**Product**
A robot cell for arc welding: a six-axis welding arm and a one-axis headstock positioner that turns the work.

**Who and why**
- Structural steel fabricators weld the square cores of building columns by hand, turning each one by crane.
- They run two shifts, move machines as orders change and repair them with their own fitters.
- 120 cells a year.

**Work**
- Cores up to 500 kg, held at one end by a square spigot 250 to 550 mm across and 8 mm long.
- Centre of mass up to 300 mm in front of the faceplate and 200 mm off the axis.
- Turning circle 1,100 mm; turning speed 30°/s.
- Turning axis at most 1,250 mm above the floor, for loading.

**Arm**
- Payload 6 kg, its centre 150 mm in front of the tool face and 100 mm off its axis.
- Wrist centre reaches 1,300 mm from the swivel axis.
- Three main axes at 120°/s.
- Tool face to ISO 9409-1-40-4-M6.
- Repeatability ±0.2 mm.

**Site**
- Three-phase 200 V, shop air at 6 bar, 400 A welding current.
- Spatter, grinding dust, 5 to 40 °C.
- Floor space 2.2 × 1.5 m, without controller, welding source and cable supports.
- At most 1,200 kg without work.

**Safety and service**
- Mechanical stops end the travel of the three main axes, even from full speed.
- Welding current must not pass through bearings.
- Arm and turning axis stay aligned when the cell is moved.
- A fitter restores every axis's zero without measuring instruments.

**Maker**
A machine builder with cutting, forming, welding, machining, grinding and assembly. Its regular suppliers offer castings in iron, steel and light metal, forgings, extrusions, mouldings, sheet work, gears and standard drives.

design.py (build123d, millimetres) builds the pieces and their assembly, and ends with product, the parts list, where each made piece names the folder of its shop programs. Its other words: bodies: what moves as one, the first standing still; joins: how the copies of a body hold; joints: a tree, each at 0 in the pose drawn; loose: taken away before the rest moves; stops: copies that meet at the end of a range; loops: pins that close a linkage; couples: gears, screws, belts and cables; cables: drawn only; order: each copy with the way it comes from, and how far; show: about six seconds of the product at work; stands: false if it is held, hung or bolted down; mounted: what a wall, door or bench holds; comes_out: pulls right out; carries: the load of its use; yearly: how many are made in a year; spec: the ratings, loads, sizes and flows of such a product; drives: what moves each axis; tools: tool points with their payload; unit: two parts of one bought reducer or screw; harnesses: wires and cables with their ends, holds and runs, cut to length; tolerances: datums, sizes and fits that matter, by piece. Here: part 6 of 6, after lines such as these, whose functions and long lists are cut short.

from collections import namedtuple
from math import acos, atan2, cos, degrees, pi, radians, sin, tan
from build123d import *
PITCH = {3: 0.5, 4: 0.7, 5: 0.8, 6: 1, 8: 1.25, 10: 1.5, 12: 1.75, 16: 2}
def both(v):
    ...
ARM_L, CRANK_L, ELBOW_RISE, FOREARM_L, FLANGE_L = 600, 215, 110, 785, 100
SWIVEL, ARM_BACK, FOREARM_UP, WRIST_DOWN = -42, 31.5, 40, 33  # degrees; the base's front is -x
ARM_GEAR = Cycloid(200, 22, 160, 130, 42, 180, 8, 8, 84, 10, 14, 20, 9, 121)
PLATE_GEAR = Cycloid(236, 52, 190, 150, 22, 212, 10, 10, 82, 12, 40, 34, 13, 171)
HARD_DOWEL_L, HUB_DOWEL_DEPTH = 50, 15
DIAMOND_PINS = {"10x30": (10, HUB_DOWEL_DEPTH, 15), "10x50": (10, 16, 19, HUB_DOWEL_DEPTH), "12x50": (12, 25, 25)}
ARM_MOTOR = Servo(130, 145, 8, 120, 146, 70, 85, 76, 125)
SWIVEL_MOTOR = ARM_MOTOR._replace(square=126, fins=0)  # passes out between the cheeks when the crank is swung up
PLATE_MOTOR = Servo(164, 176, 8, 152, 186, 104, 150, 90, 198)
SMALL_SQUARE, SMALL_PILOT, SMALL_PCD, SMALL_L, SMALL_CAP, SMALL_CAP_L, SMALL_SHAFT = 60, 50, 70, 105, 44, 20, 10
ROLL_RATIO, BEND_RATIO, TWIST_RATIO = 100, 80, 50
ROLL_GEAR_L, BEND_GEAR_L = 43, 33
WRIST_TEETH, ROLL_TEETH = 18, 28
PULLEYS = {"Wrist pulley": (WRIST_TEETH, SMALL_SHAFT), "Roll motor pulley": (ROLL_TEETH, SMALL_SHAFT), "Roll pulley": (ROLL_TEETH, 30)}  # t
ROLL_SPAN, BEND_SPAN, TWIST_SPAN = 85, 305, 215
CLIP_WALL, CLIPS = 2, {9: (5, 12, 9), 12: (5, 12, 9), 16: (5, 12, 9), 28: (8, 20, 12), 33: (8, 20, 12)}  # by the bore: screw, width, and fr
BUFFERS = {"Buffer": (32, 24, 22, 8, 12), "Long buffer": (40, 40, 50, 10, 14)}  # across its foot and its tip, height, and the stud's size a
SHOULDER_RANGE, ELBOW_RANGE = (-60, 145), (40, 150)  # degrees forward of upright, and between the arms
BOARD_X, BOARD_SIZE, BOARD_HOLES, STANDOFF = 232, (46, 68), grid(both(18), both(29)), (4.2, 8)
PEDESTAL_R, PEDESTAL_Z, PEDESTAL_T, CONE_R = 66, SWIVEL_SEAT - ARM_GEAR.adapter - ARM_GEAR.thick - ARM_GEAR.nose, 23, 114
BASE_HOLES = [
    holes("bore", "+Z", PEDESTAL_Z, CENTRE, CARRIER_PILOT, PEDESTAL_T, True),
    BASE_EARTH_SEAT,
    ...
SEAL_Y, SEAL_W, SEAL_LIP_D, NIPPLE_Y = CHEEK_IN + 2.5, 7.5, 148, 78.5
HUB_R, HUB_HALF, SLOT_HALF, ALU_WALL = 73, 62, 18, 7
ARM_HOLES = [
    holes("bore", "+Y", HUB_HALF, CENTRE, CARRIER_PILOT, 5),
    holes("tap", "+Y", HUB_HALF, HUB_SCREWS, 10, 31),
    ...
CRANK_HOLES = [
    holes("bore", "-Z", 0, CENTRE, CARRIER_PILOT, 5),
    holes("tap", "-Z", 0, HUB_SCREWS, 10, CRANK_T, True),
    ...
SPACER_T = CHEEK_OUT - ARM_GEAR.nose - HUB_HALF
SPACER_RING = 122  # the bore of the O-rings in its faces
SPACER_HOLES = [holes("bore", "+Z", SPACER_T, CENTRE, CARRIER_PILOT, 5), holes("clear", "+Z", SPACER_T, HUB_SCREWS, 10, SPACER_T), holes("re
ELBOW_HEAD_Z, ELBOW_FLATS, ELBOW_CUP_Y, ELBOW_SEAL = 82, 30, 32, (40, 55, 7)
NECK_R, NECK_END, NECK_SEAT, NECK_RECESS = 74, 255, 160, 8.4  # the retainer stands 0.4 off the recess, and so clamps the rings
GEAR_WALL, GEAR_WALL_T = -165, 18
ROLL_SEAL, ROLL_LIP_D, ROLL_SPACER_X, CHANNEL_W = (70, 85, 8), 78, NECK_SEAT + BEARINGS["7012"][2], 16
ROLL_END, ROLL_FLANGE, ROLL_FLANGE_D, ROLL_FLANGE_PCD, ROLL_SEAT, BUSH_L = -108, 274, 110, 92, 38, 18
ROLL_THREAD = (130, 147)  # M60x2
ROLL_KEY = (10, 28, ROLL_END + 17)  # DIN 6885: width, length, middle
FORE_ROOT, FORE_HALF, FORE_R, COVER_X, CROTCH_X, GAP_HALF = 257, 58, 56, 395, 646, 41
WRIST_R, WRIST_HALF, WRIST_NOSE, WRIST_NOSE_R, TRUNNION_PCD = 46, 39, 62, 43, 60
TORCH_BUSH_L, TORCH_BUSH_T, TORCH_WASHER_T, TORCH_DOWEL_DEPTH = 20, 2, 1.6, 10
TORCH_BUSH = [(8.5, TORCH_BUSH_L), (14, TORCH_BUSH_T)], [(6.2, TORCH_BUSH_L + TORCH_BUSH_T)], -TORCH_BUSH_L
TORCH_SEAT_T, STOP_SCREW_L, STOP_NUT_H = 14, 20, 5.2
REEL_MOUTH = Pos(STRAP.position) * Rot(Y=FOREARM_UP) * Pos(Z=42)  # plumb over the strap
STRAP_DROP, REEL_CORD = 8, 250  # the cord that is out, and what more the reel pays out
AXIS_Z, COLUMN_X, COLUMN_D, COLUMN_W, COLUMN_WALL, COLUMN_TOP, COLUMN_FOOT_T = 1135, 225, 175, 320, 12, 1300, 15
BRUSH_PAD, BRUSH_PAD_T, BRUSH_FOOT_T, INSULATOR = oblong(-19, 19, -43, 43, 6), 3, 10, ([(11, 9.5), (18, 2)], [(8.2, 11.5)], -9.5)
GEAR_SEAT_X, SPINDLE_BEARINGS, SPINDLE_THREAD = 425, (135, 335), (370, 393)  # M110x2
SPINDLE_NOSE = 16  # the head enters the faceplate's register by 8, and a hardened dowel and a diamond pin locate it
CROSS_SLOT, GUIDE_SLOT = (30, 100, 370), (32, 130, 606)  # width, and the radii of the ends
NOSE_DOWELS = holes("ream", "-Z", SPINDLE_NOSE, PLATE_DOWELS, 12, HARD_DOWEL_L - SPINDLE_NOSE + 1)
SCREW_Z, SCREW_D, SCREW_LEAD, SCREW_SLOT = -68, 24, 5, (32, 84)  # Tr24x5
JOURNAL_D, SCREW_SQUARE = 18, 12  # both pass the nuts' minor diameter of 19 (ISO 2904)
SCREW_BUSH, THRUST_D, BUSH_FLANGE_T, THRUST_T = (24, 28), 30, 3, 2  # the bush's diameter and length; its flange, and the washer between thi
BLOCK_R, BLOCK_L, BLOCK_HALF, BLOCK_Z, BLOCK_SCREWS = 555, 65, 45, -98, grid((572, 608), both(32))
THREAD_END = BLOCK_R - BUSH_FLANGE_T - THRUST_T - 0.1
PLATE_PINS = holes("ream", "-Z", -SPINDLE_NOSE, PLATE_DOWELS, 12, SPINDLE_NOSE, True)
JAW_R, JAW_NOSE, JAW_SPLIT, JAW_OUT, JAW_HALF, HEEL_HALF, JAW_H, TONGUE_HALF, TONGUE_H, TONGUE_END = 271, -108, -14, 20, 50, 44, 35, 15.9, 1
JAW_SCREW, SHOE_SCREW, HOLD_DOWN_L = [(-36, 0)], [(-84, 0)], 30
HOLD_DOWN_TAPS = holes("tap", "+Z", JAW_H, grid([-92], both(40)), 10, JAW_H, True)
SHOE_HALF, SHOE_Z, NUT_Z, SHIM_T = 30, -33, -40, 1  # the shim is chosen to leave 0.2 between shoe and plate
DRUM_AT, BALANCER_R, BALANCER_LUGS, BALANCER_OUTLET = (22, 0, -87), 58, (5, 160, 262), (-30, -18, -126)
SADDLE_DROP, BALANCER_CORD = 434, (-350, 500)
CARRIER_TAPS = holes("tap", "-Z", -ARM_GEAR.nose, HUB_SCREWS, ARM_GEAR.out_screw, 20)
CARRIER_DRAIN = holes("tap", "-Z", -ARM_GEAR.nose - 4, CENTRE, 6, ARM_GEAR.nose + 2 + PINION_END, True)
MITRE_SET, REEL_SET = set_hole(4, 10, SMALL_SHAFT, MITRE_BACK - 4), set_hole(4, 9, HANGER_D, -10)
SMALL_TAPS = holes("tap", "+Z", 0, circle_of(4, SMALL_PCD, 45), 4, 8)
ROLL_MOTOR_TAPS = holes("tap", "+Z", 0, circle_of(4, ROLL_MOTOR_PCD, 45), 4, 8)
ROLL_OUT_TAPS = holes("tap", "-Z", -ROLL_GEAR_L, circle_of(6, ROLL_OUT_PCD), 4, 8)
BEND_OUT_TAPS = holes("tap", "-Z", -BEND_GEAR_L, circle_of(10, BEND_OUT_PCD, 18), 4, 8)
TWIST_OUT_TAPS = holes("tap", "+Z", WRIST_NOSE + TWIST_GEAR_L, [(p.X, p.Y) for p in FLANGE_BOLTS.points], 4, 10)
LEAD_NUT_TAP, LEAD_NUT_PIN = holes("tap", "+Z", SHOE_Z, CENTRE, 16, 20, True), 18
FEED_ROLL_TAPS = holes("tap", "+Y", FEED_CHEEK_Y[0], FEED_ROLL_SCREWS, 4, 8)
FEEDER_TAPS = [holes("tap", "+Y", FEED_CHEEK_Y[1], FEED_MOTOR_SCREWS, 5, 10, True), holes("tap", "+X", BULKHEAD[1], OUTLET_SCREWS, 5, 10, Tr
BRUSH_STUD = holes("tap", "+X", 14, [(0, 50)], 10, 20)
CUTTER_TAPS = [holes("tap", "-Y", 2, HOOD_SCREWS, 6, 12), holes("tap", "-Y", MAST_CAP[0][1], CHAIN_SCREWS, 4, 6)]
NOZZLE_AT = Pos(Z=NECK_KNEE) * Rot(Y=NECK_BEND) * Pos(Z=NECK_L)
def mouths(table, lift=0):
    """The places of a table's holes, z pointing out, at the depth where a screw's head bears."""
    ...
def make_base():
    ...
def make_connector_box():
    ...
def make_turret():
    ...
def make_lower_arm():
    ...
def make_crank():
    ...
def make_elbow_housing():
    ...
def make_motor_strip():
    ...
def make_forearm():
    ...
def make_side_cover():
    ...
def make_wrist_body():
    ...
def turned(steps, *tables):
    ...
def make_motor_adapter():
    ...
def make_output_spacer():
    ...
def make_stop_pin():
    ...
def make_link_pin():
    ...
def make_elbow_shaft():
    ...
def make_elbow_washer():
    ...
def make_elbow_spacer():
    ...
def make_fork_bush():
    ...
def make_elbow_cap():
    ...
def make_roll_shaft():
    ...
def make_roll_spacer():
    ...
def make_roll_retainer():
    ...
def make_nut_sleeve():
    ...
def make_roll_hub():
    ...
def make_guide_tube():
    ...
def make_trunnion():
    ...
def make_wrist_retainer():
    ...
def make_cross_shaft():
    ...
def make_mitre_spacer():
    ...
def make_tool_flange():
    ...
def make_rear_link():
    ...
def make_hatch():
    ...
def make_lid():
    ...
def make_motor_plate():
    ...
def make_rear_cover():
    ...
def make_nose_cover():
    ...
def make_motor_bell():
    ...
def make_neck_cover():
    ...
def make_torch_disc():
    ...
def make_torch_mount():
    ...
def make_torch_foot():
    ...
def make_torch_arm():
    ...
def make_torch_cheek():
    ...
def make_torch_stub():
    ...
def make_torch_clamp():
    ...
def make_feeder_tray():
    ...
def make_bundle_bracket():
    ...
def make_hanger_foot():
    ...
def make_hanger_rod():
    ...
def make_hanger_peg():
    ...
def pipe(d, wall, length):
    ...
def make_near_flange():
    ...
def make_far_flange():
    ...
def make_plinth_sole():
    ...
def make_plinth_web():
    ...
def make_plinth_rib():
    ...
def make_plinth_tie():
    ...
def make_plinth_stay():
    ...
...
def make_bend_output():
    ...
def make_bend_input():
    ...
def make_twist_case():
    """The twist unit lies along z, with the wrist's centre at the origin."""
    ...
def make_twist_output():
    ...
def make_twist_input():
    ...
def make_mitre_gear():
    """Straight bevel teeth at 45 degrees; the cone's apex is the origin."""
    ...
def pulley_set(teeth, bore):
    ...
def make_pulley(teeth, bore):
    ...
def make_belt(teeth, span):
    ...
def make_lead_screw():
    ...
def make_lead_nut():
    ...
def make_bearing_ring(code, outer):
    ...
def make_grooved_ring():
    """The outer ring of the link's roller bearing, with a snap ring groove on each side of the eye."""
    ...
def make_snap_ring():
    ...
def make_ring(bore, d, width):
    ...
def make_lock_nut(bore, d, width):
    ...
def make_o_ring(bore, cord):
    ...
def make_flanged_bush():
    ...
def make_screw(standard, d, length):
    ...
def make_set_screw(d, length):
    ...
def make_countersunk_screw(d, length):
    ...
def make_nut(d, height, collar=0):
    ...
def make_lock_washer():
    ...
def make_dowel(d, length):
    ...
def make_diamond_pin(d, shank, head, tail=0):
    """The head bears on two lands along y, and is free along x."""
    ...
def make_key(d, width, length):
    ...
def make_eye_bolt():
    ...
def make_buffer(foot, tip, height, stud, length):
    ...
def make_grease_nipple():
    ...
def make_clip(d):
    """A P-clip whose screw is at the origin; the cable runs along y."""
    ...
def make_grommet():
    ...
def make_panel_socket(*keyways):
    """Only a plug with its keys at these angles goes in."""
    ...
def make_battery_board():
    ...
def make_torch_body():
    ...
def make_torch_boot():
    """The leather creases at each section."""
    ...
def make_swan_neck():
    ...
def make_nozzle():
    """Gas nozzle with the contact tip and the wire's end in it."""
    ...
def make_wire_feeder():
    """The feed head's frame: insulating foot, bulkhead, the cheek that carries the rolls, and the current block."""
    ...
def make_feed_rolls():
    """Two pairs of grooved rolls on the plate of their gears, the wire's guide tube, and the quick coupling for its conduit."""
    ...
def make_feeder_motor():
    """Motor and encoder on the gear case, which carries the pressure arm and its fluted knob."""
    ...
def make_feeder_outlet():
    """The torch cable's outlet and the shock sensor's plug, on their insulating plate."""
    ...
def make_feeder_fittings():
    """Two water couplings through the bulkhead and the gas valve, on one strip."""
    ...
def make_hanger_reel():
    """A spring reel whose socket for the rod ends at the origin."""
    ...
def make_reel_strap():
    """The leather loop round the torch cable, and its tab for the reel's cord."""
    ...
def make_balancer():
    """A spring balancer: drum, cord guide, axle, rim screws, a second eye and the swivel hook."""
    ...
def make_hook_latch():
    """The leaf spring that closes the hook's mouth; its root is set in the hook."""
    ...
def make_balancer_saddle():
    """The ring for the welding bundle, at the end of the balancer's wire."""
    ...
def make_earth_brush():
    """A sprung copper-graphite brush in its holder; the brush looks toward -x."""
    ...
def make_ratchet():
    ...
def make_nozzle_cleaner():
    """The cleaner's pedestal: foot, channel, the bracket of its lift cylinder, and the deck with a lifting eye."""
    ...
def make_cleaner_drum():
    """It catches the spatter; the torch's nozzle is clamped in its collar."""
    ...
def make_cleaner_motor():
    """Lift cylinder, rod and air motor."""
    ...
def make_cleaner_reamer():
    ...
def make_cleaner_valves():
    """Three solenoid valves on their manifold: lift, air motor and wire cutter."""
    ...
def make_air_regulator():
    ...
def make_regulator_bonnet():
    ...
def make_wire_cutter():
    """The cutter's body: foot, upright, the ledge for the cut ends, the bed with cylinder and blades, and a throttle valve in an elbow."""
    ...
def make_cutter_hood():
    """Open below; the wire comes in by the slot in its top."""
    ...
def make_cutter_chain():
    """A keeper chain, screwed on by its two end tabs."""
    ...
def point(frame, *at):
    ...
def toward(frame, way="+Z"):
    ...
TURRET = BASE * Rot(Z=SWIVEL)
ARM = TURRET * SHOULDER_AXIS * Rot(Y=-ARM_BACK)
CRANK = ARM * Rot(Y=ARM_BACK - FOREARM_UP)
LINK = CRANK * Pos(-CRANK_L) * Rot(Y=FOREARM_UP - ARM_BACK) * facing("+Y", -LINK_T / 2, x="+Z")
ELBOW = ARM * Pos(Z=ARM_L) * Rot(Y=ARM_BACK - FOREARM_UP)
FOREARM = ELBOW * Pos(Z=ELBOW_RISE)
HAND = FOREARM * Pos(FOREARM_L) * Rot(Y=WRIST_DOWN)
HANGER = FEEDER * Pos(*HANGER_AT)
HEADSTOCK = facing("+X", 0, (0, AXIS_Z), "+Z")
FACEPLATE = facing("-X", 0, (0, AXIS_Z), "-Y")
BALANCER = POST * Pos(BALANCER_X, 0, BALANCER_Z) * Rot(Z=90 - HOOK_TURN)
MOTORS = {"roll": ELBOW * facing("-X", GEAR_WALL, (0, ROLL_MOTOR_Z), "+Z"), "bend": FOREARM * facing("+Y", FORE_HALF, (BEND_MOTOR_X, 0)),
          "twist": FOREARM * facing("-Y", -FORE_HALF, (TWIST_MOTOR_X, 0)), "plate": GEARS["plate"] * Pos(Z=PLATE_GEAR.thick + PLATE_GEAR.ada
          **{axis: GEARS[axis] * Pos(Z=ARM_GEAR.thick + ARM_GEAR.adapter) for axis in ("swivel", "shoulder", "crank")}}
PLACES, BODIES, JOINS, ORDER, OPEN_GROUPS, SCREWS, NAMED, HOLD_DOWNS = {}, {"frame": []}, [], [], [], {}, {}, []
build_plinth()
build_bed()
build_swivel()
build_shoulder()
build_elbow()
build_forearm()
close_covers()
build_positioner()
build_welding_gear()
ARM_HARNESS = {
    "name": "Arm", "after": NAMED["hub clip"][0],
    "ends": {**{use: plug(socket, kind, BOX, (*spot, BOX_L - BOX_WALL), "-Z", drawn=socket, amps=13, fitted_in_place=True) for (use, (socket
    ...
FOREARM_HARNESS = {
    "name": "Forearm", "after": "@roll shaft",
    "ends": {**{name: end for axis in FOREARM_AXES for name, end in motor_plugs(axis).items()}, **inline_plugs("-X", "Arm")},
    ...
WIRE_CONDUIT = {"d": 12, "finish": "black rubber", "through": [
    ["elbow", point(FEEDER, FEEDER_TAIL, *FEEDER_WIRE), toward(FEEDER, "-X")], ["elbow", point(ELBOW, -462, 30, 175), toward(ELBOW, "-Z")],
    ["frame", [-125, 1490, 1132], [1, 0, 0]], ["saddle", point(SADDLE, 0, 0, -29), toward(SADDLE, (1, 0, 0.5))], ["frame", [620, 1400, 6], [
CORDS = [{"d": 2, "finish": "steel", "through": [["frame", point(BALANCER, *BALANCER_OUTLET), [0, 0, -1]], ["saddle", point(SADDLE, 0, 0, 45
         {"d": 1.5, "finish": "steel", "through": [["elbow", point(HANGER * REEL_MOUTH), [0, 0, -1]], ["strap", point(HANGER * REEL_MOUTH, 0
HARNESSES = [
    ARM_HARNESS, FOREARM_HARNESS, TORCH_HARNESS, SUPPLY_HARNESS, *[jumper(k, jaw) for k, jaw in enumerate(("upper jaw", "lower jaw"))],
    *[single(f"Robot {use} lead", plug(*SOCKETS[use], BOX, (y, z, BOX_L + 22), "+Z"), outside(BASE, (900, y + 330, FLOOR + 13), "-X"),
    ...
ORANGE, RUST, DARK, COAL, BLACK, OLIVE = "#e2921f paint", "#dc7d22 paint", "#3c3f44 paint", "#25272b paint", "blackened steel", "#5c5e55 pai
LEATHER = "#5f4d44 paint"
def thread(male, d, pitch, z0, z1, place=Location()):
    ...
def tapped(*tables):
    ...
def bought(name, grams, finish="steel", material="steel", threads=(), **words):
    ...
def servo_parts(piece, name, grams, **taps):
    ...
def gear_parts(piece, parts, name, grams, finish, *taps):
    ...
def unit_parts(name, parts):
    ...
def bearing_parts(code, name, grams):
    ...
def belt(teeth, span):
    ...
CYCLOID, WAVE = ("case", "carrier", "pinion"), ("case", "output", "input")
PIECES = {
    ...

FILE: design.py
    **servo_parts("Wrist motor", "AC servo motor 200 V 200 W, 0.64 N m, 1.6 A, 5000 rpm at most, with 24 V brake and absolute encoder", (800, 260, 240, 50), case=SMALL_TAPS),
    **servo_parts("Roll motor", "AC servo motor 200 V 200 W, round frame 60, 0.64 N m, 1.6 A, 5000 rpm at most, with 24 V brake and absolute encoder", (560, 260, 240, 50, 90), case=ROLL_MOTOR_TAPS),
    **gear_parts("Arm reducer", CYCLOID, "cycloidal reducer size 60, 121 to 1, 637 N m, open, with paired angular bearings for 2000 N m of tilt", (3700, 5600, 400), ORANGE),
    **gear_parts("Swivel reducer", CYCLOID, "cycloidal reducer size 60, 121 to 1, 637 N m, with lip seal, tapped output and paired angular bearings for 2000 N m of tilt",
                 (3700, 5600, 400), ORANGE, CARRIER_TAPS, CARRIER_DRAIN),
    **gear_parts("Positioner reducer", CYCLOID, "cycloidal reducer size 160, 171 to 1, 1568 N m, with lip seal", (10000, 8800, 700), RUST),
    **gear_parts("Roll reducer", WAVE, "strain wave reducer, high-torque hollow unit 20, 100 to 1, 52 N m, bore 21", (300, 850, 120), "steel", ROLL_OUT_TAPS),
    **gear_parts("Bend reducer", WAVE, "strain wave reducer, high-torque flat unit 20 with input shaft, 80 to 1, 44 N m", (260, 640, 100), "steel", BEND_OUT_TAPS),
    **gear_parts("Twist reducer", WAVE, "strain wave reducer, high-torque unit 17 with input shaft and crossed roller bearing, 50 to 1, 21 N m", (430, 300, 90), BLACK, TWIST_OUT_TAPS),
    **bearing_parts("5004", "full-complement roller bearing SL04 5004-PP, two rows, sealed, 20 x 42 x 30, C0 53 kN", 200),
    "Snap ring": bought("snap ring for a 42 bearing, spring steel", 3, BLACK, "spring steel", flexible=True),
    **bearing_parts("32006", "tapered roller bearing 32006X-P5, 30 x 55 x 17", 170),
    **bearing_parts("7012", "angular contact ball bearing 7012, 60 x 95 x 18", 410),
    **bearing_parts("6807", "ball bearing 6807-2RS, 35 x 47 x 7", 28),
    **bearing_parts("32022", "taper roller bearing 32022, 110 x 170 x 38", 3050),
    **{f"Bearing 6900 {ring}": {"bought": "BEARING 6900"} for ring in ("inner", "outer")},
    "Mitre gear": bought("mitre gear module 1.25, 20 teeth, bore 10 with keyway, hardened", 30, threads=tapped(MITRE_SET)),
    **{name: bought(f"timing pulley round-tooth 5 mm, {teeth} teeth, bore {bore} with keyway", grams, "aluminium", "aluminium", tapped(pulley_set(teeth, bore)))
       for (name, (teeth, bore)), grams in zip(PULLEYS.items(), (15, 40, 22))},
    "Roll belt": belt(ROLL_TEETH, ROLL_SPAN), "Bend belt": belt(WRIST_TEETH, BEND_SPAN), "Twist belt": belt(WRIST_TEETH, TWIST_SPAN),
    "Lead screw": bought("lead screw Tr24x5, right and left hand, 1268 long, ends turned to 18, with two block nuts of aluminium bronze", 3900),
    "Lead nut": bought("lead screw Tr24x5, right and left hand, 1268 long, ends turned to 18, with two block nuts of aluminium bronze", 1000, "bronze", "bronze", tapped(LEAD_NUT_TAP)),
    "Flanged bush": bought("sintered bronze flanged bush 18 x 24 x 28", 42, "bronze", "bronze"),
    "Thrust washer": bought("thrust washer 18 x 30 x 2, hardened and ground", 7),
    "Roll nut": bought("bearing lock nut KM12, M60x2, self-locking with a friction ring", 160, threads=[thread(False, 60, 2, 0, 11)]),
    "Spindle nut": bought("bearing lock nut KM22, M110x2, self-locking with a friction ring", 950, threads=[thread(False, 110, 2, 0, 19)]),
    "Lock washer M6": bought("toothed lock washer DIN 6797 A 6.4", 0.3, "zinc steel"),
    "Shim ring": bought("shim ring 45 x 55 x 0.5, steel, DIN 988", 3),
    "Spindle seal": bought("rotary shaft seal 130 x 170 x 13, type AS, nbr", 190, "black rubber", "rubber NBR"),
    "Cheek seal": bought("rotary shaft seal 130 x 160 x 7.5, type AS, nbr", 90, "black rubber", "rubber NBR"),
    "Roll seal": bought("rotary shaft seal 70 x 85 x 8, type AS, nbr", 26, "black rubber", "rubber NBR"),
    "Elbow seal": bought("rotary shaft seal 40 x 55 x 7, type AS, nbr", 14, "black rubber", "rubber NBR"),
    "Motor strip": bought("self-adhesive sponge rubber strip 3 x 8, EPDM", 1, "black rubber", "rubber EPDM", flexible=True),
    **{f"O-ring {size}": {"bought": f"ORING {size}"} for size in ("114x2", "122x2", "160x2", "164x2", "194x2")},
    "Lock nut M16": {"bought": "ISO7040 M16"}, "Nut M16": {"bought": "ISO4032 M16"}, "Nut M6": {"bought": "ISO4032 M6"}, "Washer M16": {"bought": "ISO7089 M16"}, "Standoff": {"bought": "STANDOFF M3x8"},
    "Washer M6": {"bought": "ISO7089 M6"},
    **{f"Dowel {size}": {"bought": f"ISO2338 {size}"} for size in ("12x30", "6x16")},
    **{f"Hard dowel {d}x50": bought(f"hardened dowel pin {d} m6 x 50, steel, ISO 8734", grams) for d, grams in ((10, 30), (12, 44))},
    **{f"Diamond pin {size}": bought(f"hardened diamond locating pin {size}, steel, shank m6", grams) for size, grams in zip(DIAMOND_PINS, (16, 27, 38))},
    "Key 3x3x8": bought("parallel key DIN6885 A 3 x 3 x 8, steel C45", 0.5), "Key 10x8x28": bought("parallel key DIN6885 A 10 x 8 x 28, steel C45", 16),
    "Eye bolt": bought("eye bolt DIN580 M12", 160, "zinc steel", threads=[thread(True, 12, 1.75, 0, -20)]),
    **{name: bought(f"urethane stop buffer {d} x {height}, Shore A 90, with M{stud} stud", grams, "black rubber", "steel", [thread(True, stud, PITCH[stud], 0, -length)])
       for (name, (d, _, height, stud, length)), grams in zip(BUFFERS.items(), (28, 105))},
    "Grease nipple": bought("lubricator with cone head, M6", 3, BLACK, threads=[thread(True, 6, 1, 0, -7)]),
    **{f"Cable clip {d}": bought(f"P-clip {d} mm, rubber-lined steel, M{size}", d, "zinc steel") for d, (size, *_) in CLIPS.items()},
    "Grommet": bought("split rubber grommet for a 22 hole in an 8 wall", 5, "black rubber", "rubber NBR"),
    "Cable bush": bought("split rubber cable bush, 22 across, 18 long", 7, "black rubber", "rubber NBR"),
    "Power socket": bought("circular panel socket M40, 36 male pins, key position N, square flange", 110, DARK, "aluminium"),
    "Signal socket": bought("circular panel socket M40, 32 female contacts, key position W, square flange", 110, DARK, "aluminium"),
    "Torch body": bought("water-cooled MAG torch body 500 A with shock sensor", 950, "#55514f paint", "brass", [thread(False, 16, 1, 22, 4)]),
    "Torch boot": bought("leather spatter boot for a robot torch, 250 long, with ties", 65, LEATHER, "leather", flexible=True),
    "Swan neck": bought("MAG swan neck 32 degrees, 500 A", 300, "chrome", "brass", [thread(True, 16, 1, 22, 6), thread(True, 16, 1, 0, 14, NOZZLE_AT)]),
    "Nozzle": bought("gas nozzle with tip holder and contact tip for 1.4 wire", 160, "chrome", "copper", [thread(False, 16, 1, 0, 16)]),
    **unit_parts("wire feed head 42 V 100 W, four rolls, with encoder, gas valve and water couplings",
                 {"Wire feeder": (1350, "aluminium", "aluminium", tapped(*FEEDER_TAPS)), "Feeder motor": (1600, COAL), "Feed rolls": (540, "steel", "steel", tapped(FEED_ROLL_TAPS)),
                  "Feeder outlet": (520, "black plastic", "brass"), "Feeder fittings": (680, "brass", "brass")}),
    "Hanger reel": bought("spring reel for a torch cable, 1 to 2 kg, with cord and strap", 580, "#c8733c paint", "aluminium", tapped(REEL_SET)),
    "Reel strap": bought("spring reel for a torch cable, 1 to 2 kg, with cord and strap", 5, LEATHER, "leather", flexible=True),
    "Balancer": bought("spring balancer 5 to 9 kg with latched hook and saddle", 1800, "#f0b418 paint", "aluminium"),
    "Balancer saddle": bought("spring balancer 5 to 9 kg with latched hook and saddle", 100, BLACK),
    "Hook latch": bought("spring balancer 5 to 9 kg with latched hook and saddle", 0.22, BLACK, "spring steel", flexible=True),
    "Insulating bush": bought("insulating flanged bush for M8, 11 x 9.5, glass-filled nylon", 1, "black plastic", "PA6-GF30"),
    "Torch bush": bought("insulating flanged bush for M6, 8.5 x 20, glass-epoxy G10", 1.4, "black plastic", "FR4"),
    "Earth brush": bought("welding earth brush 400 A, copper-graphite, in a spring holder", 900, "brass", "brass", tapped(BRUSH_STUD)),
    "Ratchet": bought("ratchet spanner, 12 square", 260, "chrome"),
    **unit_parts("pneumatic nozzle cleaner on its pedestal",
                 {"Nozzle cleaner": (6200, "#6d7f88 paint"), "Cleaner drum": (1300, "#3f8486 paint"), "Cleaner motor": (1100, "aluminium", "aluminium"), "Cleaner reamer": (100,),
                  "Cleaner valves": (350, COAL, "aluminium")}),
    **unit_parts("air filter and regulator G1/4 with bracket", {"Air regulator": (220, COAL, "aluminium"), "Regulator bonnet": (40, "#a9aba6 paint", "PA6-GF30")}),
    **unit_parts("pneumatic wire cutter",
                 {"Wire cutter": (2350, "#343c50 paint", "aluminium", tapped(*CUTTER_TAPS)), "Cutter hood": (520, "#46607a paint"), "Cutter chain": (12, BLACK)})}
PIECES["Neck cover"]["flexible"] = True
PIECES["Roll shaft"]["threads"] = [thread(True, 60, 2, *ROLL_THREAD)]
PIECES["Spindle"]["threads"] = [thread(True, 110, 2, *SPINDLE_THREAD)]


def copies(piece, shape):
    return [place * shape for place in PLACES[piece]]


def screws(piece):
    standard, *size = SCREWS[piece]
    flush = {"ISO4026": make_set_screw, "ISO10642": make_countersunk_screw}
    return copies(piece, flush[standard](*size) if standard in flush else make_screw(standard, *size))


def true_position(seat, *tables):
    """The close holes in a seat are cut in one set-up; seat is a point of that face."""
    walls = [point(mouth, table.d / 2, 0, -2.5) for table in tables for mouth in mouths(table)]
    return {"general": "ISO 2768-mK", "datums": [list(seat), walls[0]], "features": [{"at": at, "size": "H7", "position": 0.025} for at in walls]}


def hinge(name, on, moves, frame, axis="+Z", limits=None, **words):
    return {"name": name, "type": "hinge", "on": on, "moves": moves, "at": point(frame), "axis": toward(frame, axis), **({"range": list(limits)} if limits else {}), **words}


def reduction(axis, follows, ratio):
    _, output, pinion = NAMED[f"{axis} gear"]
    return {"follows": follows, "drive": axis, "ratio": ratio, "between": [pinion, output], "unit": True}


def belt_stage(axis, drive):
    motor_pulley, pulley, band = NAMED[f"{axis} belt"]
    return {"follows": f"{axis} rotor", "drive": drive, "between": [motor_pulley, pulley], "belt": band}


def servo(joint, axis, rated, peak, speed, **words):
    return {"joint": joint, "by": NAMED[f"{axis} motor"][:2], "rated": rated, "peak": peak, "speed": speed, "brake": True, **words}


if __name__ == "__main__":
    assembly = Compound(children=[
        *copies("Plinth web", make_plinth_web()),  # Plinth web
        *copies("Plinth sole", make_plinth_sole()),  # Plinth sole
        *copies("Near flange", make_near_flange()),  # Near flange
        *copies("Plinth rib", make_plinth_rib()),  # Plinth rib
        *copies("Plinth stay", make_plinth_stay()),  # Plinth stay
        *copies("Plinth tie", make_plinth_tie()),  # Plinth tie
        *copies("Far flange", make_far_flange()),  # Far flange
        *copies("Lock washer M6", make_lock_washer()),  # Lock washer M6
        *copies("Far rail", make_far_rail()),  # Far rail
        *copies("End rail", make_end_rail()),  # End rail
        *copies("Short rail", make_short_rail()),  # Short rail
        *copies("Slant rail", make_slant_rail()),  # Slant rail
        *copies("Notch tube", make_notch_tube()),  # Notch tube
        *copies("Cross tube", make_cross_tube()),  # Cross tube
        *copies("Near rail", make_near_rail()),  # Near rail
        *copies("End cap", make_end_cap()),  # End cap
        *copies("Brace", make_brace()),  # Brace
        *copies("Bed foot", make_bed_foot()),  # Bed foot
        *copies("Lifting lug", make_lifting_lug()),  # Lifting lug
        *copies("Tread", make_tread()),  # Tread
        *copies("Seat pad", make_seat_pad()),  # Seat pad
        *copies("Robot pad", make_robot_pad()),  # Robot pad
        *copies("Column pad", make_column_pad()),  # Column pad
        *copies("Outrigger", make_outrigger()),  # Outrigger
        *copies("Stand post", make_stand_post()),  # Stand post
        *copies("Stand shelf", make_stand_shelf()),  # Stand shelf
        *copies("Stand mast", make_stand_mast()),  # Stand mast
        *copies("Mast cap", make_mast_cap()),  # Mast cap
        *copies("Washer M16", pipe(30, 6.5, 3)),  # Washer M16
        *copies("Nut M16", make_nut(16, 14.8)),  # Nut M16
        *copies("Nozzle cleaner", make_nozzle_cleaner()),  # Nozzle cleaner
        *copies("Cleaner drum", make_cleaner_drum()),  # Cleaner drum
        *copies("Cleaner motor", make_cleaner_motor()),  # Cleaner motor
        *copies("Cleaner reamer", make_cleaner_reamer()),  # Cleaner reamer
        *copies("Cleaner valves", make_cleaner_valves()),  # Cleaner valves
        *copies("Air regulator", make_air_regulator()),  # Air regulator
        *copies("Regulator bonnet", make_regulator_bonnet()),  # Regulator bonnet
        *copies("Wire cutter", make_wire_cutter()),  # Wire cutter
        *copies("Cutter hood", make_cutter_hood()),  # Cutter hood
        *copies("Cutter chain", make_cutter_chain()),  # Cutter chain
        *copies("Base", make_base()),  # Base
        *copies("Stop pin", make_stop_pin()),  # Stop pin
        *copies("Hard dowel 12x50", make_dowel(12, HARD_DOWEL_L)),  # Hard dowel 12x50
        *copies("Diamond pin 10x30", make_diamond_pin(*DIAMOND_PINS["10x30"])),  # Diamond pin 10x30
        *copies("Diamond pin 10x50", make_diamond_pin(*DIAMOND_PINS["10x50"])),  # Diamond pin 10x50
        *copies("Diamond pin 12x50", make_diamond_pin(*DIAMOND_PINS["12x50"])),  # Diamond pin 12x50
        *copies("Cable clip 16", make_clip(16)),  # Cable clip 16
        *copies("Turret", make_turret()),  # Turret
        *copies("Motor adapter", make_motor_adapter()),  # Motor adapter
        *copies("O-ring 164x2", make_o_ring(164, 2)),  # O-ring 164x2
        *copies("Swivel reducer case", make_cycloid_case(ARM_GEAR, sealed=True)),  # Swivel reducer case
        *copies("Swivel reducer carrier", make_cycloid_carrier(ARM_GEAR, DIAMOND_PINS["10x30"][2], CARRIER_TAPS, CARRIER_DRAIN)),  # Swivel reducer carrier
        *copies("Grommet", make_grommet()),  # Grommet
        *copies("Dowel 12x30", make_dowel(12, 30)),  # Dowel 12x30
        *copies("Swivel motor case", make_servo_case(SWIVEL_MOTOR)),  # Swivel motor case
        *copies("Swivel motor rotor", make_servo_rotor(SWIVEL_MOTOR)),  # Swivel motor rotor
        *copies("Swivel motor brake", make_servo_brake(SWIVEL_MOTOR)),  # Swivel motor brake
        *copies("Swivel motor encoder", make_servo_encoder(SWIVEL_MOTOR)),  # Swivel motor encoder
        *copies("Swivel reducer pinion", make_cycloid_pinion(ARM_GEAR)),  # Swivel reducer pinion
        *copies("O-ring 114x2", make_o_ring(114, 2)),  # O-ring 114x2
        *copies("Buffer", make_buffer(*BUFFERS["Buffer"])),  # Buffer
        *copies("Long buffer", make_buffer(*BUFFERS["Long buffer"])),  # Long buffer
        *copies("Grease nipple", make_grease_nipple()),  # Grease nipple
        *copies("Eye bolt", make_eye_bolt()),  # Eye bolt
        *copies("Lower arm", make_lower_arm()),  # Lower arm
        *copies("Crank", make_crank()),  # Crank
        *copies("Rear link", make_rear_link()),  # Rear link
        *copies("Bearing 5004 inner", make_bearing_ring("5004", outer=False)),  # Bearing 5004 inner
        *copies("Bearing 5004 outer", make_grooved_ring()),  # Bearing 5004 outer
        *copies("Snap ring", make_snap_ring()),  # Snap ring
        *copies("Link pin", make_link_pin()),  # Link pin
        *copies("Lock nut M16", make_nut(16, 14.8, 4.8)),  # Lock nut M16
        *copies("Output spacer", make_output_spacer()),  # Output spacer
        *copies("Cheek seal", make_ring(ARM_GEAR.carrier, ARM_GEAR.pilot + 0.2, SEAL_W)),  # Cheek seal
        *copies("O-ring 122x2", make_o_ring(SPACER_RING, 2)),  # O-ring 122x2
        *copies("O-ring 160x2", make_o_ring(ARM_GEAR.pilot, 2)),  # O-ring 160x2
        *copies("Arm reducer case", make_cycloid_case(ARM_GEAR)),  # Arm reducer case
        *copies("Arm reducer carrier", make_cycloid_carrier(ARM_GEAR, HARD_DOWEL_L - HUB_DOWEL_DEPTH - SPACER_T, carrier_bolts(ARM_GEAR))),  # Arm reducer carrier
        *copies("Arm reducer pinion", make_cycloid_pinion(ARM_GEAR)),  # Arm reducer pinion
        *copies("Arm motor case", make_servo_case(ARM_MOTOR)),  # Arm motor case
        *copies("Arm motor rotor", make_servo_rotor(ARM_MOTOR)),  # Arm motor rotor
        *copies("Arm motor brake", make_servo_brake(ARM_MOTOR)),  # Arm motor brake
        *copies("Arm motor encoder", make_servo_encoder(ARM_MOTOR)),  # Arm motor encoder
        *copies("Elbow housing", make_elbow_housing()),  # Elbow housing
        *copies("Elbow shaft", make_elbow_shaft()),  # Elbow shaft
        *copies("Elbow washer", make_elbow_washer()),  # Elbow washer
        *copies("Elbow spacer", make_elbow_spacer()),  # Elbow spacer
        *copies("Fork bush", make_fork_bush()),  # Fork bush
        *copies("Elbow seal", make_ring(ELBOW_SEAL[0], ELBOW_SEAL[1] + 0.2, ELBOW_SEAL[2])),  # Elbow seal
        *copies("Motor strip", make_motor_strip()),  # Motor strip
        *copies("Bearing 32006 inner", make_bearing_ring("32006", outer=False)),  # Bearing 32006 inner
        *copies("Bearing 32006 outer", make_bearing_ring("32006", outer=True)),  # Bearing 32006 outer
        *copies("Shim ring", pipe(54.8, 4.9, 0.5)),  # Shim ring
        *copies("Elbow cap", make_elbow_cap()),  # Elbow cap
        *copies("Cable clip 12", make_clip(12)),  # Cable clip 12
        *copies("Cable clip 9", make_clip(9)),  # Cable clip 9
        *copies("Cable clip 28", make_clip(28)),  # Cable clip 28
        *copies("Cable clip 33", make_clip(33)),  # Cable clip 33
        *copies("Bearing 7012 inner", make_bearing_ring("7012", outer=False)),  # Bearing 7012 inner
        *copies("Bearing 7012 outer", make_bearing_ring("7012", outer=True)),  # Bearing 7012 outer
        *copies("Roll spacer", make_roll_spacer()),  # Roll spacer
        *copies("Roll retainer", make_roll_retainer()),  # Roll retainer
        *copies("Roll seal", make_ring(ROLL_SEAL[0], ROLL_SEAL[1] + 0.2, ROLL_SEAL[2])),  # Roll seal
        *copies("Forearm", make_forearm()),  # Forearm
        *copies("Wrist body", make_wrist_body()),  # Wrist body
        *copies("Bend reducer case", make_wave_case(BEND_GEAR_L)),  # Bend reducer case
        *copies("Bend reducer output", make_bend_output()),  # Bend reducer output
        *copies("Bend reducer input", make_bend_input()),  # Bend reducer input
        *copies("Trunnion", make_trunnion()),  # Trunnion
        *copies("Bearing 6900 inner", make_bearing_ring("6900", outer=False)),  # Bearing 6900 inner
        *copies("Bearing 6900 outer", make_bearing_ring("6900", outer=True)),  # Bearing 6900 outer
        *copies("Cross shaft", make_cross_shaft()),  # Cross shaft
        *copies("Mitre spacer", make_mitre_spacer()),  # Mitre spacer
        *copies("Key 3x3x8", make_key(SMALL_SHAFT, 3, 8)),  # Key 3x3x8
        *copies("Mitre gear", make_mitre_gear()),  # Mitre gear
        *copies("Bearing 6807 inner", make_bearing_ring("6807", outer=False)),  # Bearing 6807 inner
        *copies("Bearing 6807 outer", make_bearing_ring("6807", outer=True)),  # Bearing 6807 outer
        *copies("Wrist retainer", make_wrist_retainer()),  # Wrist retainer
        *copies("Twist reducer case", make_twist_case()),  # Twist reducer case
        *copies("Twist reducer output", make_twist_output()),  # Twist reducer output
        *copies("Twist reducer input", make_twist_input()),  # Twist reducer input
        *copies("Tool flange", make_tool_flange()),  # Tool flange
        *copies("Wrist motor case", make_wrist_motor_case()),  # Wrist motor case
        *copies("Wrist motor rotor", make_wrist_motor_rotor()),  # Wrist motor rotor
        *copies("Wrist motor brake", make_wrist_motor_brake()),  # Wrist motor brake
        *copies("Wrist motor encoder", make_wrist_motor_encoder()),  # Wrist motor encoder
        *copies("Motor plate", make_motor_plate()),  # Motor plate
        *copies("Wrist pulley", make_pulley(*PULLEYS["Wrist pulley"])),  # Wrist pulley
        *copies("Bend belt", make_belt(WRIST_TEETH, BEND_SPAN)),  # Bend belt
        *copies("Twist belt", make_belt(WRIST_TEETH, TWIST_SPAN)),  # Twist belt
        *copies("Roll shaft", make_roll_shaft()),  # Roll shaft
        *copies("Cable bush", make_ring(9, 22.6, BUSH_L)),  # Cable bush
        *copies("Key 10x8x28", make_key(ROLL_SEAT, *ROLL_KEY[:2])),  # Key 10x8x28
        *copies("Nut sleeve", make_nut_sleeve()),  # Nut sleeve
        *copies("Roll nut", make_lock_nut(60, 80, 11)),  # Roll nut
        *copies("Roll reducer case", make_wave_case(ROLL_GEAR_L)),  # Roll reducer case
        *copies("Roll reducer output", make_roll_output()),  # Roll reducer output
        *copies("Roll reducer input", make_roll_input()),  # Roll reducer input
        *copies("Roll hub", make_roll_hub()),  # Roll hub
        *copies("Guide tube", make_guide_tube()),  # Guide tube
        *copies("Roll motor pulley", make_pulley(*PULLEYS["Roll motor pulley"])),  # Roll motor pulley
        *copies("Roll pulley", make_pulley(*PULLEYS["Roll pulley"])),  # Roll pulley
        *copies("Roll belt", make_belt(ROLL_TEETH, ROLL_SPAN)),  # Roll belt
        *copies("Motor bell", make_motor_bell()),  # Motor bell
        *copies("Roll motor case", make_roll_motor_case()),  # Roll motor case
        *copies("Roll motor stator", make_roll_motor_stator()),  # Roll motor stator
        *copies("Roll motor rotor", make_wrist_motor_rotor()),  # Roll motor rotor
        *copies("Roll motor brake", make_wrist_motor_brake()),  # Roll motor brake
        *copies("Roll motor encoder", make_wrist_motor_encoder()),  # Roll motor encoder
        *copies("Side cover", make_side_cover()),  # Side cover
        *copies("Neck cover", make_neck_cover()),  # Neck cover
        *copies("Rear cover", make_rear_cover()),  # Rear cover
        *copies("Lid", make_lid()),  # Lid
        *copies("Hatch", make_hatch()),  # Hatch
        *copies("Connector box", make_connector_box()),  # Connector box
        *copies("Power socket", make_panel_socket(90, 210, 330)),  # Power socket
        *copies("Signal socket", make_panel_socket(90, 170, 290)),  # Signal socket
        *copies("Battery board", make_battery_board()),  # Battery board
        *copies("Nose cover", make_nose_cover()),  # Nose cover
        *copies("Standoff", pipe(STANDOFF[0], 0.6, STANDOFF[1])),  # Standoff
        *copies("Column foot", make_column_foot()),  # Column foot
        *copies("Column", make_column()),  # Column
        *copies("Column cap", make_column_cap()),  # Column cap
        *copies("Column lid", make_column_lid()),  # Column lid
        *copies("Tool holder", make_tool_holder()),  # Tool holder
        *copies("Spindle housing", make_spindle_housing()),  # Spindle housing
        *copies("Bearing 32022 inner", make_bearing_ring("32022", outer=False)),  # Bearing 32022 inner
        *copies("Bearing 32022 outer", make_bearing_ring("32022", outer=True)),  # Bearing 32022 outer
        *copies("Spindle seal", make_ring(130, 170.2, 13)),  # Spindle seal
        *copies("Spindle", make_spindle()),  # Spindle
        *copies("Spindle nut", make_lock_nut(110, 145, 19)),  # Spindle nut
        *copies("Earth ring", make_earth_ring()),  # Earth ring
        *copies("Positioner reducer case", make_cycloid_case(PLATE_GEAR, sealed=True)),  # Positioner reducer case
        *copies("Positioner reducer carrier", make_cycloid_carrier(PLATE_GEAR, HARD_DOWEL_L / 2, carrier_bolts(PLATE_GEAR))),  # Positioner reducer carrier
        *copies("O-ring 194x2", make_o_ring(194, 2)),  # O-ring 194x2
        *copies("Positioner adapter", make_positioner_adapter()),  # Positioner adapter
        *copies("Positioner motor case", make_servo_case(PLATE_MOTOR)),  # Positioner motor case
        *copies("Positioner motor rotor", make_servo_rotor(PLATE_MOTOR)),  # Positioner motor rotor
        *copies("Positioner motor brake", make_servo_brake(PLATE_MOTOR)),  # Positioner motor brake
        *copies("Positioner motor encoder", make_servo_encoder(PLATE_MOTOR)),  # Positioner motor encoder
        *copies("Positioner reducer pinion", make_cycloid_pinion(PLATE_GEAR)),  # Positioner reducer pinion
        *copies("Earth brush", make_earth_brush()),  # Earth brush
        *copies("Brush pad", make_brush_pad()),  # Brush pad
        *copies("Insulating bush", turned(INSULATOR)),  # Insulating bush
        *copies("Faceplate", make_faceplate()),  # Faceplate
        *copies("Backing nut", make_backing_nut()),  # Backing nut
        *copies("Jaw base", make_jaw_base()),  # Jaw base
        *copies("Fixed jaw base", make_fixed_jaw_base()),  # Fixed jaw base
        *copies("Jaw wiper", make_jaw_wiper()),  # Jaw wiper
        *copies("Top jaw", make_top_jaw()),  # Top jaw
        *copies("Jaw shoe", make_jaw_shoe()),  # Jaw shoe
        *copies("Lead screw", make_lead_screw()),  # Lead screw
        *copies("Lead nut", make_lead_nut()),  # Lead nut
        *copies("Screw block", make_screw_block()),  # Screw block
        *copies("Flanged bush", make_flanged_bush()),  # Flanged bush
        *copies("Thrust washer", pipe(THRUST_D, (THRUST_D - JOURNAL_D) / 2, THRUST_T)),  # Thrust washer
        *copies("Hard dowel 10x50", make_dowel(10, HARD_DOWEL_L)),  # Hard dowel 10x50
        *copies("Jaw shim", make_jaw_shim()),  # Jaw shim
        *copies("Centre disc", make_centre_disc()),  # Centre disc
        *copies("Ratchet", make_ratchet()),  # Ratchet
        *copies("Dowel 6x16", make_dowel(6, 16)),  # Dowel 6x16
        *copies("Torch mount", make_torch_mount()),  # Torch mount
        *copies("Torch disc", make_torch_disc()),  # Torch disc
        *copies("Torch foot", make_torch_foot()),  # Torch foot
        *copies("Torch cheek", make_torch_cheek()),  # Torch cheek
        *copies("Torch stub", make_torch_stub()),  # Torch stub
        *copies("Torch bush", turned(TORCH_BUSH)),  # Torch bush
        *copies("Washer M6", pipe(12, 2.8, TORCH_WASHER_T)),  # Washer M6
        *copies("Nut M6", make_nut(6, STOP_NUT_H)),  # Nut M6
        *copies("Torch arm", make_torch_arm()),  # Torch arm
        *copies("Torch clamp", make_torch_clamp()),  # Torch clamp
        *copies("Torch body", make_torch_body()),  # Torch body
        *copies("Torch boot", make_torch_boot()),  # Torch boot
        *copies("Swan neck", make_swan_neck()),  # Swan neck
        *copies("Nozzle", make_nozzle()),  # Nozzle
        *copies("Wire feeder", make_wire_feeder()),  # Wire feeder
        *copies("Feeder tray", make_feeder_tray()),  # Feeder tray
        *copies("Feeder motor", make_feeder_motor()),  # Feeder motor
        *copies("Feed rolls", make_feed_rolls()),  # Feed rolls
        *copies("Feeder fittings", make_feeder_fittings()),  # Feeder fittings
        *copies("Feeder outlet", make_feeder_outlet()),  # Feeder outlet
        *copies("Hanger foot", make_hanger_foot()),  # Hanger foot
        *copies("Hanger rod", make_hanger_rod()),  # Hanger rod
        *copies("Hanger peg", make_hanger_peg()),  # Hanger peg
        *copies("Hanger reel", make_hanger_reel()),  # Hanger reel
        *copies("Reel strap", make_reel_strap()),  # Reel strap
        *copies("Post foot", make_post_foot()),  # Post foot
        *copies("Post stem", make_post_stem()),  # Post stem
        *copies("Post arm", make_post_arm()),  # Post arm
        *copies("Post eye", make_post_eye()),  # Post eye
        *copies("Balancer", make_balancer()),  # Balancer
        *copies("Hook latch", make_hook_latch()),  # Hook latch
        *copies("Balancer saddle", make_balancer_saddle()),  # Balancer saddle

        *copies("Bundle bracket", make_bundle_bracket()),  # Bundle bracket
        *screws("Hex bolt M6x10"),  # Hex bolt M6x10
        *screws("Hex bolt M6x20"),  # Hex bolt M6x20
        *screws("Hex bolt M16x35"),  # Hex bolt M16x35
        *screws("Hex bolt M16x90"),  # Hex bolt M16x90
        *screws("Set screw M4x4"),  # Set screw M4x4
        *screws("Set screw M5x8"),  # Set screw M5x8
        *screws("Set screw M8x16"),  # Set screw M8x16
        *screws("Cap screw M3x8"),  # Cap screw M3x8
        *screws("Cap screw M4x10"),  # Cap screw M4x10
        *screws("Cap screw M4x12"),  # Cap screw M4x12
        *screws("Cap screw M4x16"),  # Cap screw M4x16
        *screws("Cap screw M4x20"),  # Cap screw M4x20
        *screws("Cap screw M4x25"),  # Cap screw M4x25
        *screws("Cap screw M5x8"),  # Cap screw M5x8
        *screws("Cap screw M5x12"),  # Cap screw M5x12
        *screws("Cap screw M5x20"),  # Cap screw M5x20
        *screws("Cap screw M5x35"),  # Cap screw M5x35
        *screws("Cap screw M6x8"),  # Cap screw M6x8
        *screws("Cap screw M6x12"),  # Cap screw M6x12
        *screws("Cap screw M6x20"),  # Cap screw M6x20
        *screws("Cap screw M6x25"),  # Cap screw M6x25
        *screws("Cap screw M6x45"),  # Cap screw M6x45
        *screws("Cap screw M6x50"),  # Cap screw M6x50
        *screws("Cap screw M8x10"),  # Cap screw M8x10
        *screws("Cap screw M8x12"),  # Cap screw M8x12
        *screws("Cap screw M8x20"),  # Cap screw M8x20
        *screws("Cap screw M8x25"),  # Cap screw M8x25
        *screws("Cap screw M8x50"),  # Cap screw M8x50
        *screws("Cap screw M8x60"),  # Cap screw M8x60
        *screws("Cap screw M10x16"),  # Cap screw M10x16
        *screws("Cap screw M10x30"),  # Cap screw M10x30
        *screws("Cap screw M10x35"),  # Cap screw M10x35
        *screws("Cap screw M10x90"),  # Cap screw M10x90
        *screws("Cap screw M10x100"),  # Cap screw M10x100
        *screws("Cap screw M10x110"),  # Cap screw M10x110
        *screws("Cap screw M12x25"),  # Cap screw M12x25
        *screws("Cap screw M12x30"),  # Cap screw M12x30
        *screws("Cap screw M12x40"),  # Cap screw M12x40
        *screws("Cap screw M12x50"),  # Cap screw M12x50
        *screws("Cap screw M12x80"),  # Cap screw M12x80
        *screws("Cap screw M16x40"),  # Cap screw M16x40
        *screws("Cap screw M16x55"),  # Cap screw M16x55
        *screws("Cap screw M16x90"),  # Cap screw M16x90
        *screws("Button screw M4x8"),  # Button screw M4x8
        *screws("Button screw M4x10"),  # Button screw M4x10
        *screws("Button screw M5x8"),  # Button screw M5x8
        *screws("Button screw M5x10"),  # Button screw M5x10
        *screws("Button screw M6x16"),  # Button screw M6x16
        *screws("Countersunk screw M4x10"),  # Countersunk screw M4x10
        *screws("Countersunk screw M12x20"),  # Countersunk screw M12x20
    ])

ARMS_ANGLE = 90 - ARM_BACK + FOREARM_UP
JAW_TRAVEL = (GUIDE_SLOT[1] - JAW_R - TONGUE_END, THREAD_END - SHOE_HALF - JAW_R)
SCREW_AXIS = FACEPLATE * Rot(Z=45) * Pos(Z=SCREW_Z)
WELDING_CYCLE = [((-30.5, -3, 43, -15, 6.5, 38, 0), 1.3, False),  # over the work, a square core
                 ((-29.5, -3.5, 55.5, -15, -6, 45, 0), 0.5, False),  # down to the seam
                 ((-32.5, 12, 45, -15, -11, 45, 0), 0.9, True),  # along its upper side
                 ((-34.5, 26, 33, -15, -12.5, 45, 0), 0.9, True),
                 ((-30.5, -3, 43, -15, 6.5, 38, -90), 1.3, False),  # the plate brings the next side up
                 ((0, 0, 0, 0, 0, 0, 0), 1.3, False)]

product = {
    "name": "Arc welding robot with headstock positioner",
    "yearly": 120,
    "pieces": PIECES,
    "bodies": BODIES,
    "joins": JOINS,  # "glue" is retaining compound; all screws are set with threadlocker, which also seals the reducers' through holes and is not listed
    "order": ORDER,  # a "wound" belt is an endless one, laid on while its motor is slid inward
    "joints": [
        hinge("swivel", "frame", "turret", TURRET * Pos(Z=PEDESTAL_Z + ARM_GEAR.nose), "+Z", (-350 - SWIVEL, -10 - SWIVEL)),
        hinge("shoulder", "turret", "lower arm", ARM, "+Y", [ARM_BACK + a for a in SHOULDER_RANGE]),
        hinge("elbow", "lower arm", "elbow", ELBOW, "+Y", [ARMS_ANGLE - a for a in ELBOW_RANGE[::-1]]),
        hinge("roll", "elbow", "forearm", FOREARM * Pos(NECK_SEAT), "+X", both(180)),
        hinge("bend", "forearm", "wrist", HAND, "+Y", (-130 - WRIST_DOWN, 130 - WRIST_DOWN), after={"twist": 90}),  # the torch is turned aside first, or its tail meets the forearm
        hinge("twist", "wrist", "flange", HAND * Pos(FLANGE_L - 20), "+X", both(200)),
        hinge("plate", "frame", "plate", HEADSTOCK * Pos(Z=COLUMN_X), "+Z", both(360), after={"ratchet": 60}),
        hinge("crank", "turret", "crank", CRANK, "+Y"),
        hinge("link", "crank", "link", LINK),
        *[hinge(f"{axis} rotor", on, f"{axis} rotor", MOTORS[axis]) for axis, on in (
            ("swivel", "turret"), ("shoulder", "turret"), ("crank", "turret"), ("roll", "elbow"), ("bend", "forearm"), ("twist", "forearm"), ("plate", "frame"))],
        hinge("roll input", "elbow", "roll input", FOREARM * Pos(GEAR_WALL), "+X"),
        hinge("bend input", "forearm", "bend input", HAND * Pos(Y=FORE_HALF), "+Y"),
        hinge("cross shaft", "wrist", "cross shaft", HAND * Pos(Y=-WRIST_HALF), "-Y"),
        hinge("twist input", "wrist", "twist input", HAND * Pos(WRIST_NOSE), "+X"),
        hinge("jaw screw", "plate", "jaw screw", SCREW_AXIS, "-X", [v * 360 / SCREW_LEAD for v in JAW_TRAVEL], holds_by=["Lead screw-1", "Lead nut-1"]),  # the trapezoidal thread locks itself
        *[{**hinge(jaw, "plate", jaw, SCREW_AXIS * Pos(r), way), "type": "slide"} for jaw, r, way in (("upper jaw", JAW_R, "+X"), ("lower jaw", -JAW_R, "-X"))],
        *[{**hinge(name, jaw, name, place, "+Z", (0, 360 * (HOLD_DOWN_L + 2) / PITCH[HOLD_DOWN_TAPS.d])), "type": "screw", "pitch": PITCH[HOLD_DOWN_TAPS.d], "comes_out": True} for name, jaw, place in HOLD_DOWNS],
        # The spring drums within reel and balancer bear the cables' weight at any length of cord
        {**hinge("reel", "elbow", "strap", HANGER * REEL_MOUTH, "-Z", (0, REEL_CORD), holds_by=["Reel strap-1", "Hanger reel-1"]), "type": "cord"},
        {**hinge("balancer", "frame", "saddle", BALANCER * Pos(BALANCER_OUTLET), "-Z", BALANCER_CORD, holds_by=["Balancer saddle-1", "Balancer-1"]), "type": "cord"},
        {**hinge("ratchet", "jaw screw", "ratchet", SCREW_AXIS * Pos(BLOCK_R + BLOCK_L + 16), "+X", (0, 60)), "type": "slide", "loose": True}],
    "loops": [{"between": ["link", "elbow"], "at": point(ELBOW, -CRANK_L, 0, 0), "axis": toward(ELBOW, "+Y")}],
    "stops": [{"joint": "jaw screw", "at": JAW_TRAVEL[0] * 360 / SCREW_LEAD, "between": [NAMED["upper jaw"][0], "Faceplate-1"]},
              {"joint": "jaw screw", "at": JAW_TRAVEL[1] * 360 / SCREW_LEAD, "between": ["Lead nut-1", "Thrust washer-1"]}],
    "couples": [
        reduction("swivel", "swivel rotor", -ARM_GEAR.ratio), reduction("shoulder", "shoulder rotor", ARM_GEAR.ratio),
        reduction("crank", "crank rotor", -ARM_GEAR.ratio), reduction("plate", "plate rotor", PLATE_GEAR.ratio),
        reduction("roll", "roll input", -ROLL_RATIO), belt_stage("roll", "roll input"),
        reduction("bend", "bend input", -BEND_RATIO), belt_stage("bend", "bend input"),
        reduction("twist", "twist input", -TWIST_RATIO),
        {"follows": "cross shaft", "drive": "twist input", "ratio": -1, "between": ["Mitre gear-1", "Mitre gear-2"]}, belt_stage("twist", "cross shaft"),
        {"follows": "upper jaw", "drive": "jaw screw", "ratio": SCREW_LEAD / 360, "between": ["Lead nut-1", "Lead screw-1"], "unit": True},
        {"follows": "lower jaw", "drive": "jaw screw", "ratio": SCREW_LEAD / 360, "between": ["Lead nut-2", "Lead screw-1"], "unit": True, "left": True}],
    "drives": [servo("swivel", "swivel", 600, 1590, 120), servo("shoulder", "shoulder", 600, 1590, 120), servo("elbow", "crank", 600, 1590, 120, **{"with": "shoulder"}),
               servo("roll", "roll", 50, 107, 240), servo("bend", "bend", 38, 96, 240), servo("twist", "twist", 21, 44, 400, **{"with": "bend"}), servo("plate", "plate", 1300, 3900, 30)],
    "tools": [{"on": "Tool flange-1", "at": point(HAND, FLANGE_L, 0, 0), "payload_kg": 6}],
    "tolerances": {"Base": true_position((0, 60, PEDESTAL_Z), *BASE_HOLES[:3:2]), "Lower arm": true_position((60, HUB_HALF, 0), *ARM_HOLES[:3:2]),
                   "Crank": true_position((0, 60, 0), *CRANK_HOLES[:3:2]), "Output spacer": true_position((0, 52, SPACER_T), *SPACER_HOLES[::2]),
                   "Spindle": true_position((0, 40, SPINDLE_NOSE), NOSE_DOWELS), "Faceplate": true_position((0, 40, -SPINDLE_NOSE), PLATE_PINS)},
    "harnesses": HARNESSES,
    "cables": [WIRE_CONDUIT, *CORDS],
    "carries": [{"on": ["Faceplate-1"], "newtons": 4900}],
    "stands": False,
    "mounted": ["Plinth sole-1", "Plinth sole-2", "Post foot-1"],
    "show": [{"move": dict(zip(("swivel", "shoulder", "elbow", "roll", "bend", "twist", "plate"), pose)), "seconds": seconds, "steady": welding} for pose, seconds, welding in WELDING_CYCLE],
    "spec": {"grams": 1030000,  # an estimate: arm 190 kg, faceplate 210, column 200, bed and plinth 400, welding gear 30
             "volts": 200, "loads": [{"on": "Faceplate-1", "newtons": 4900, "way": [0, 0, -1], "at": point(FACEPLATE, 0, 0, 300)}]},
}
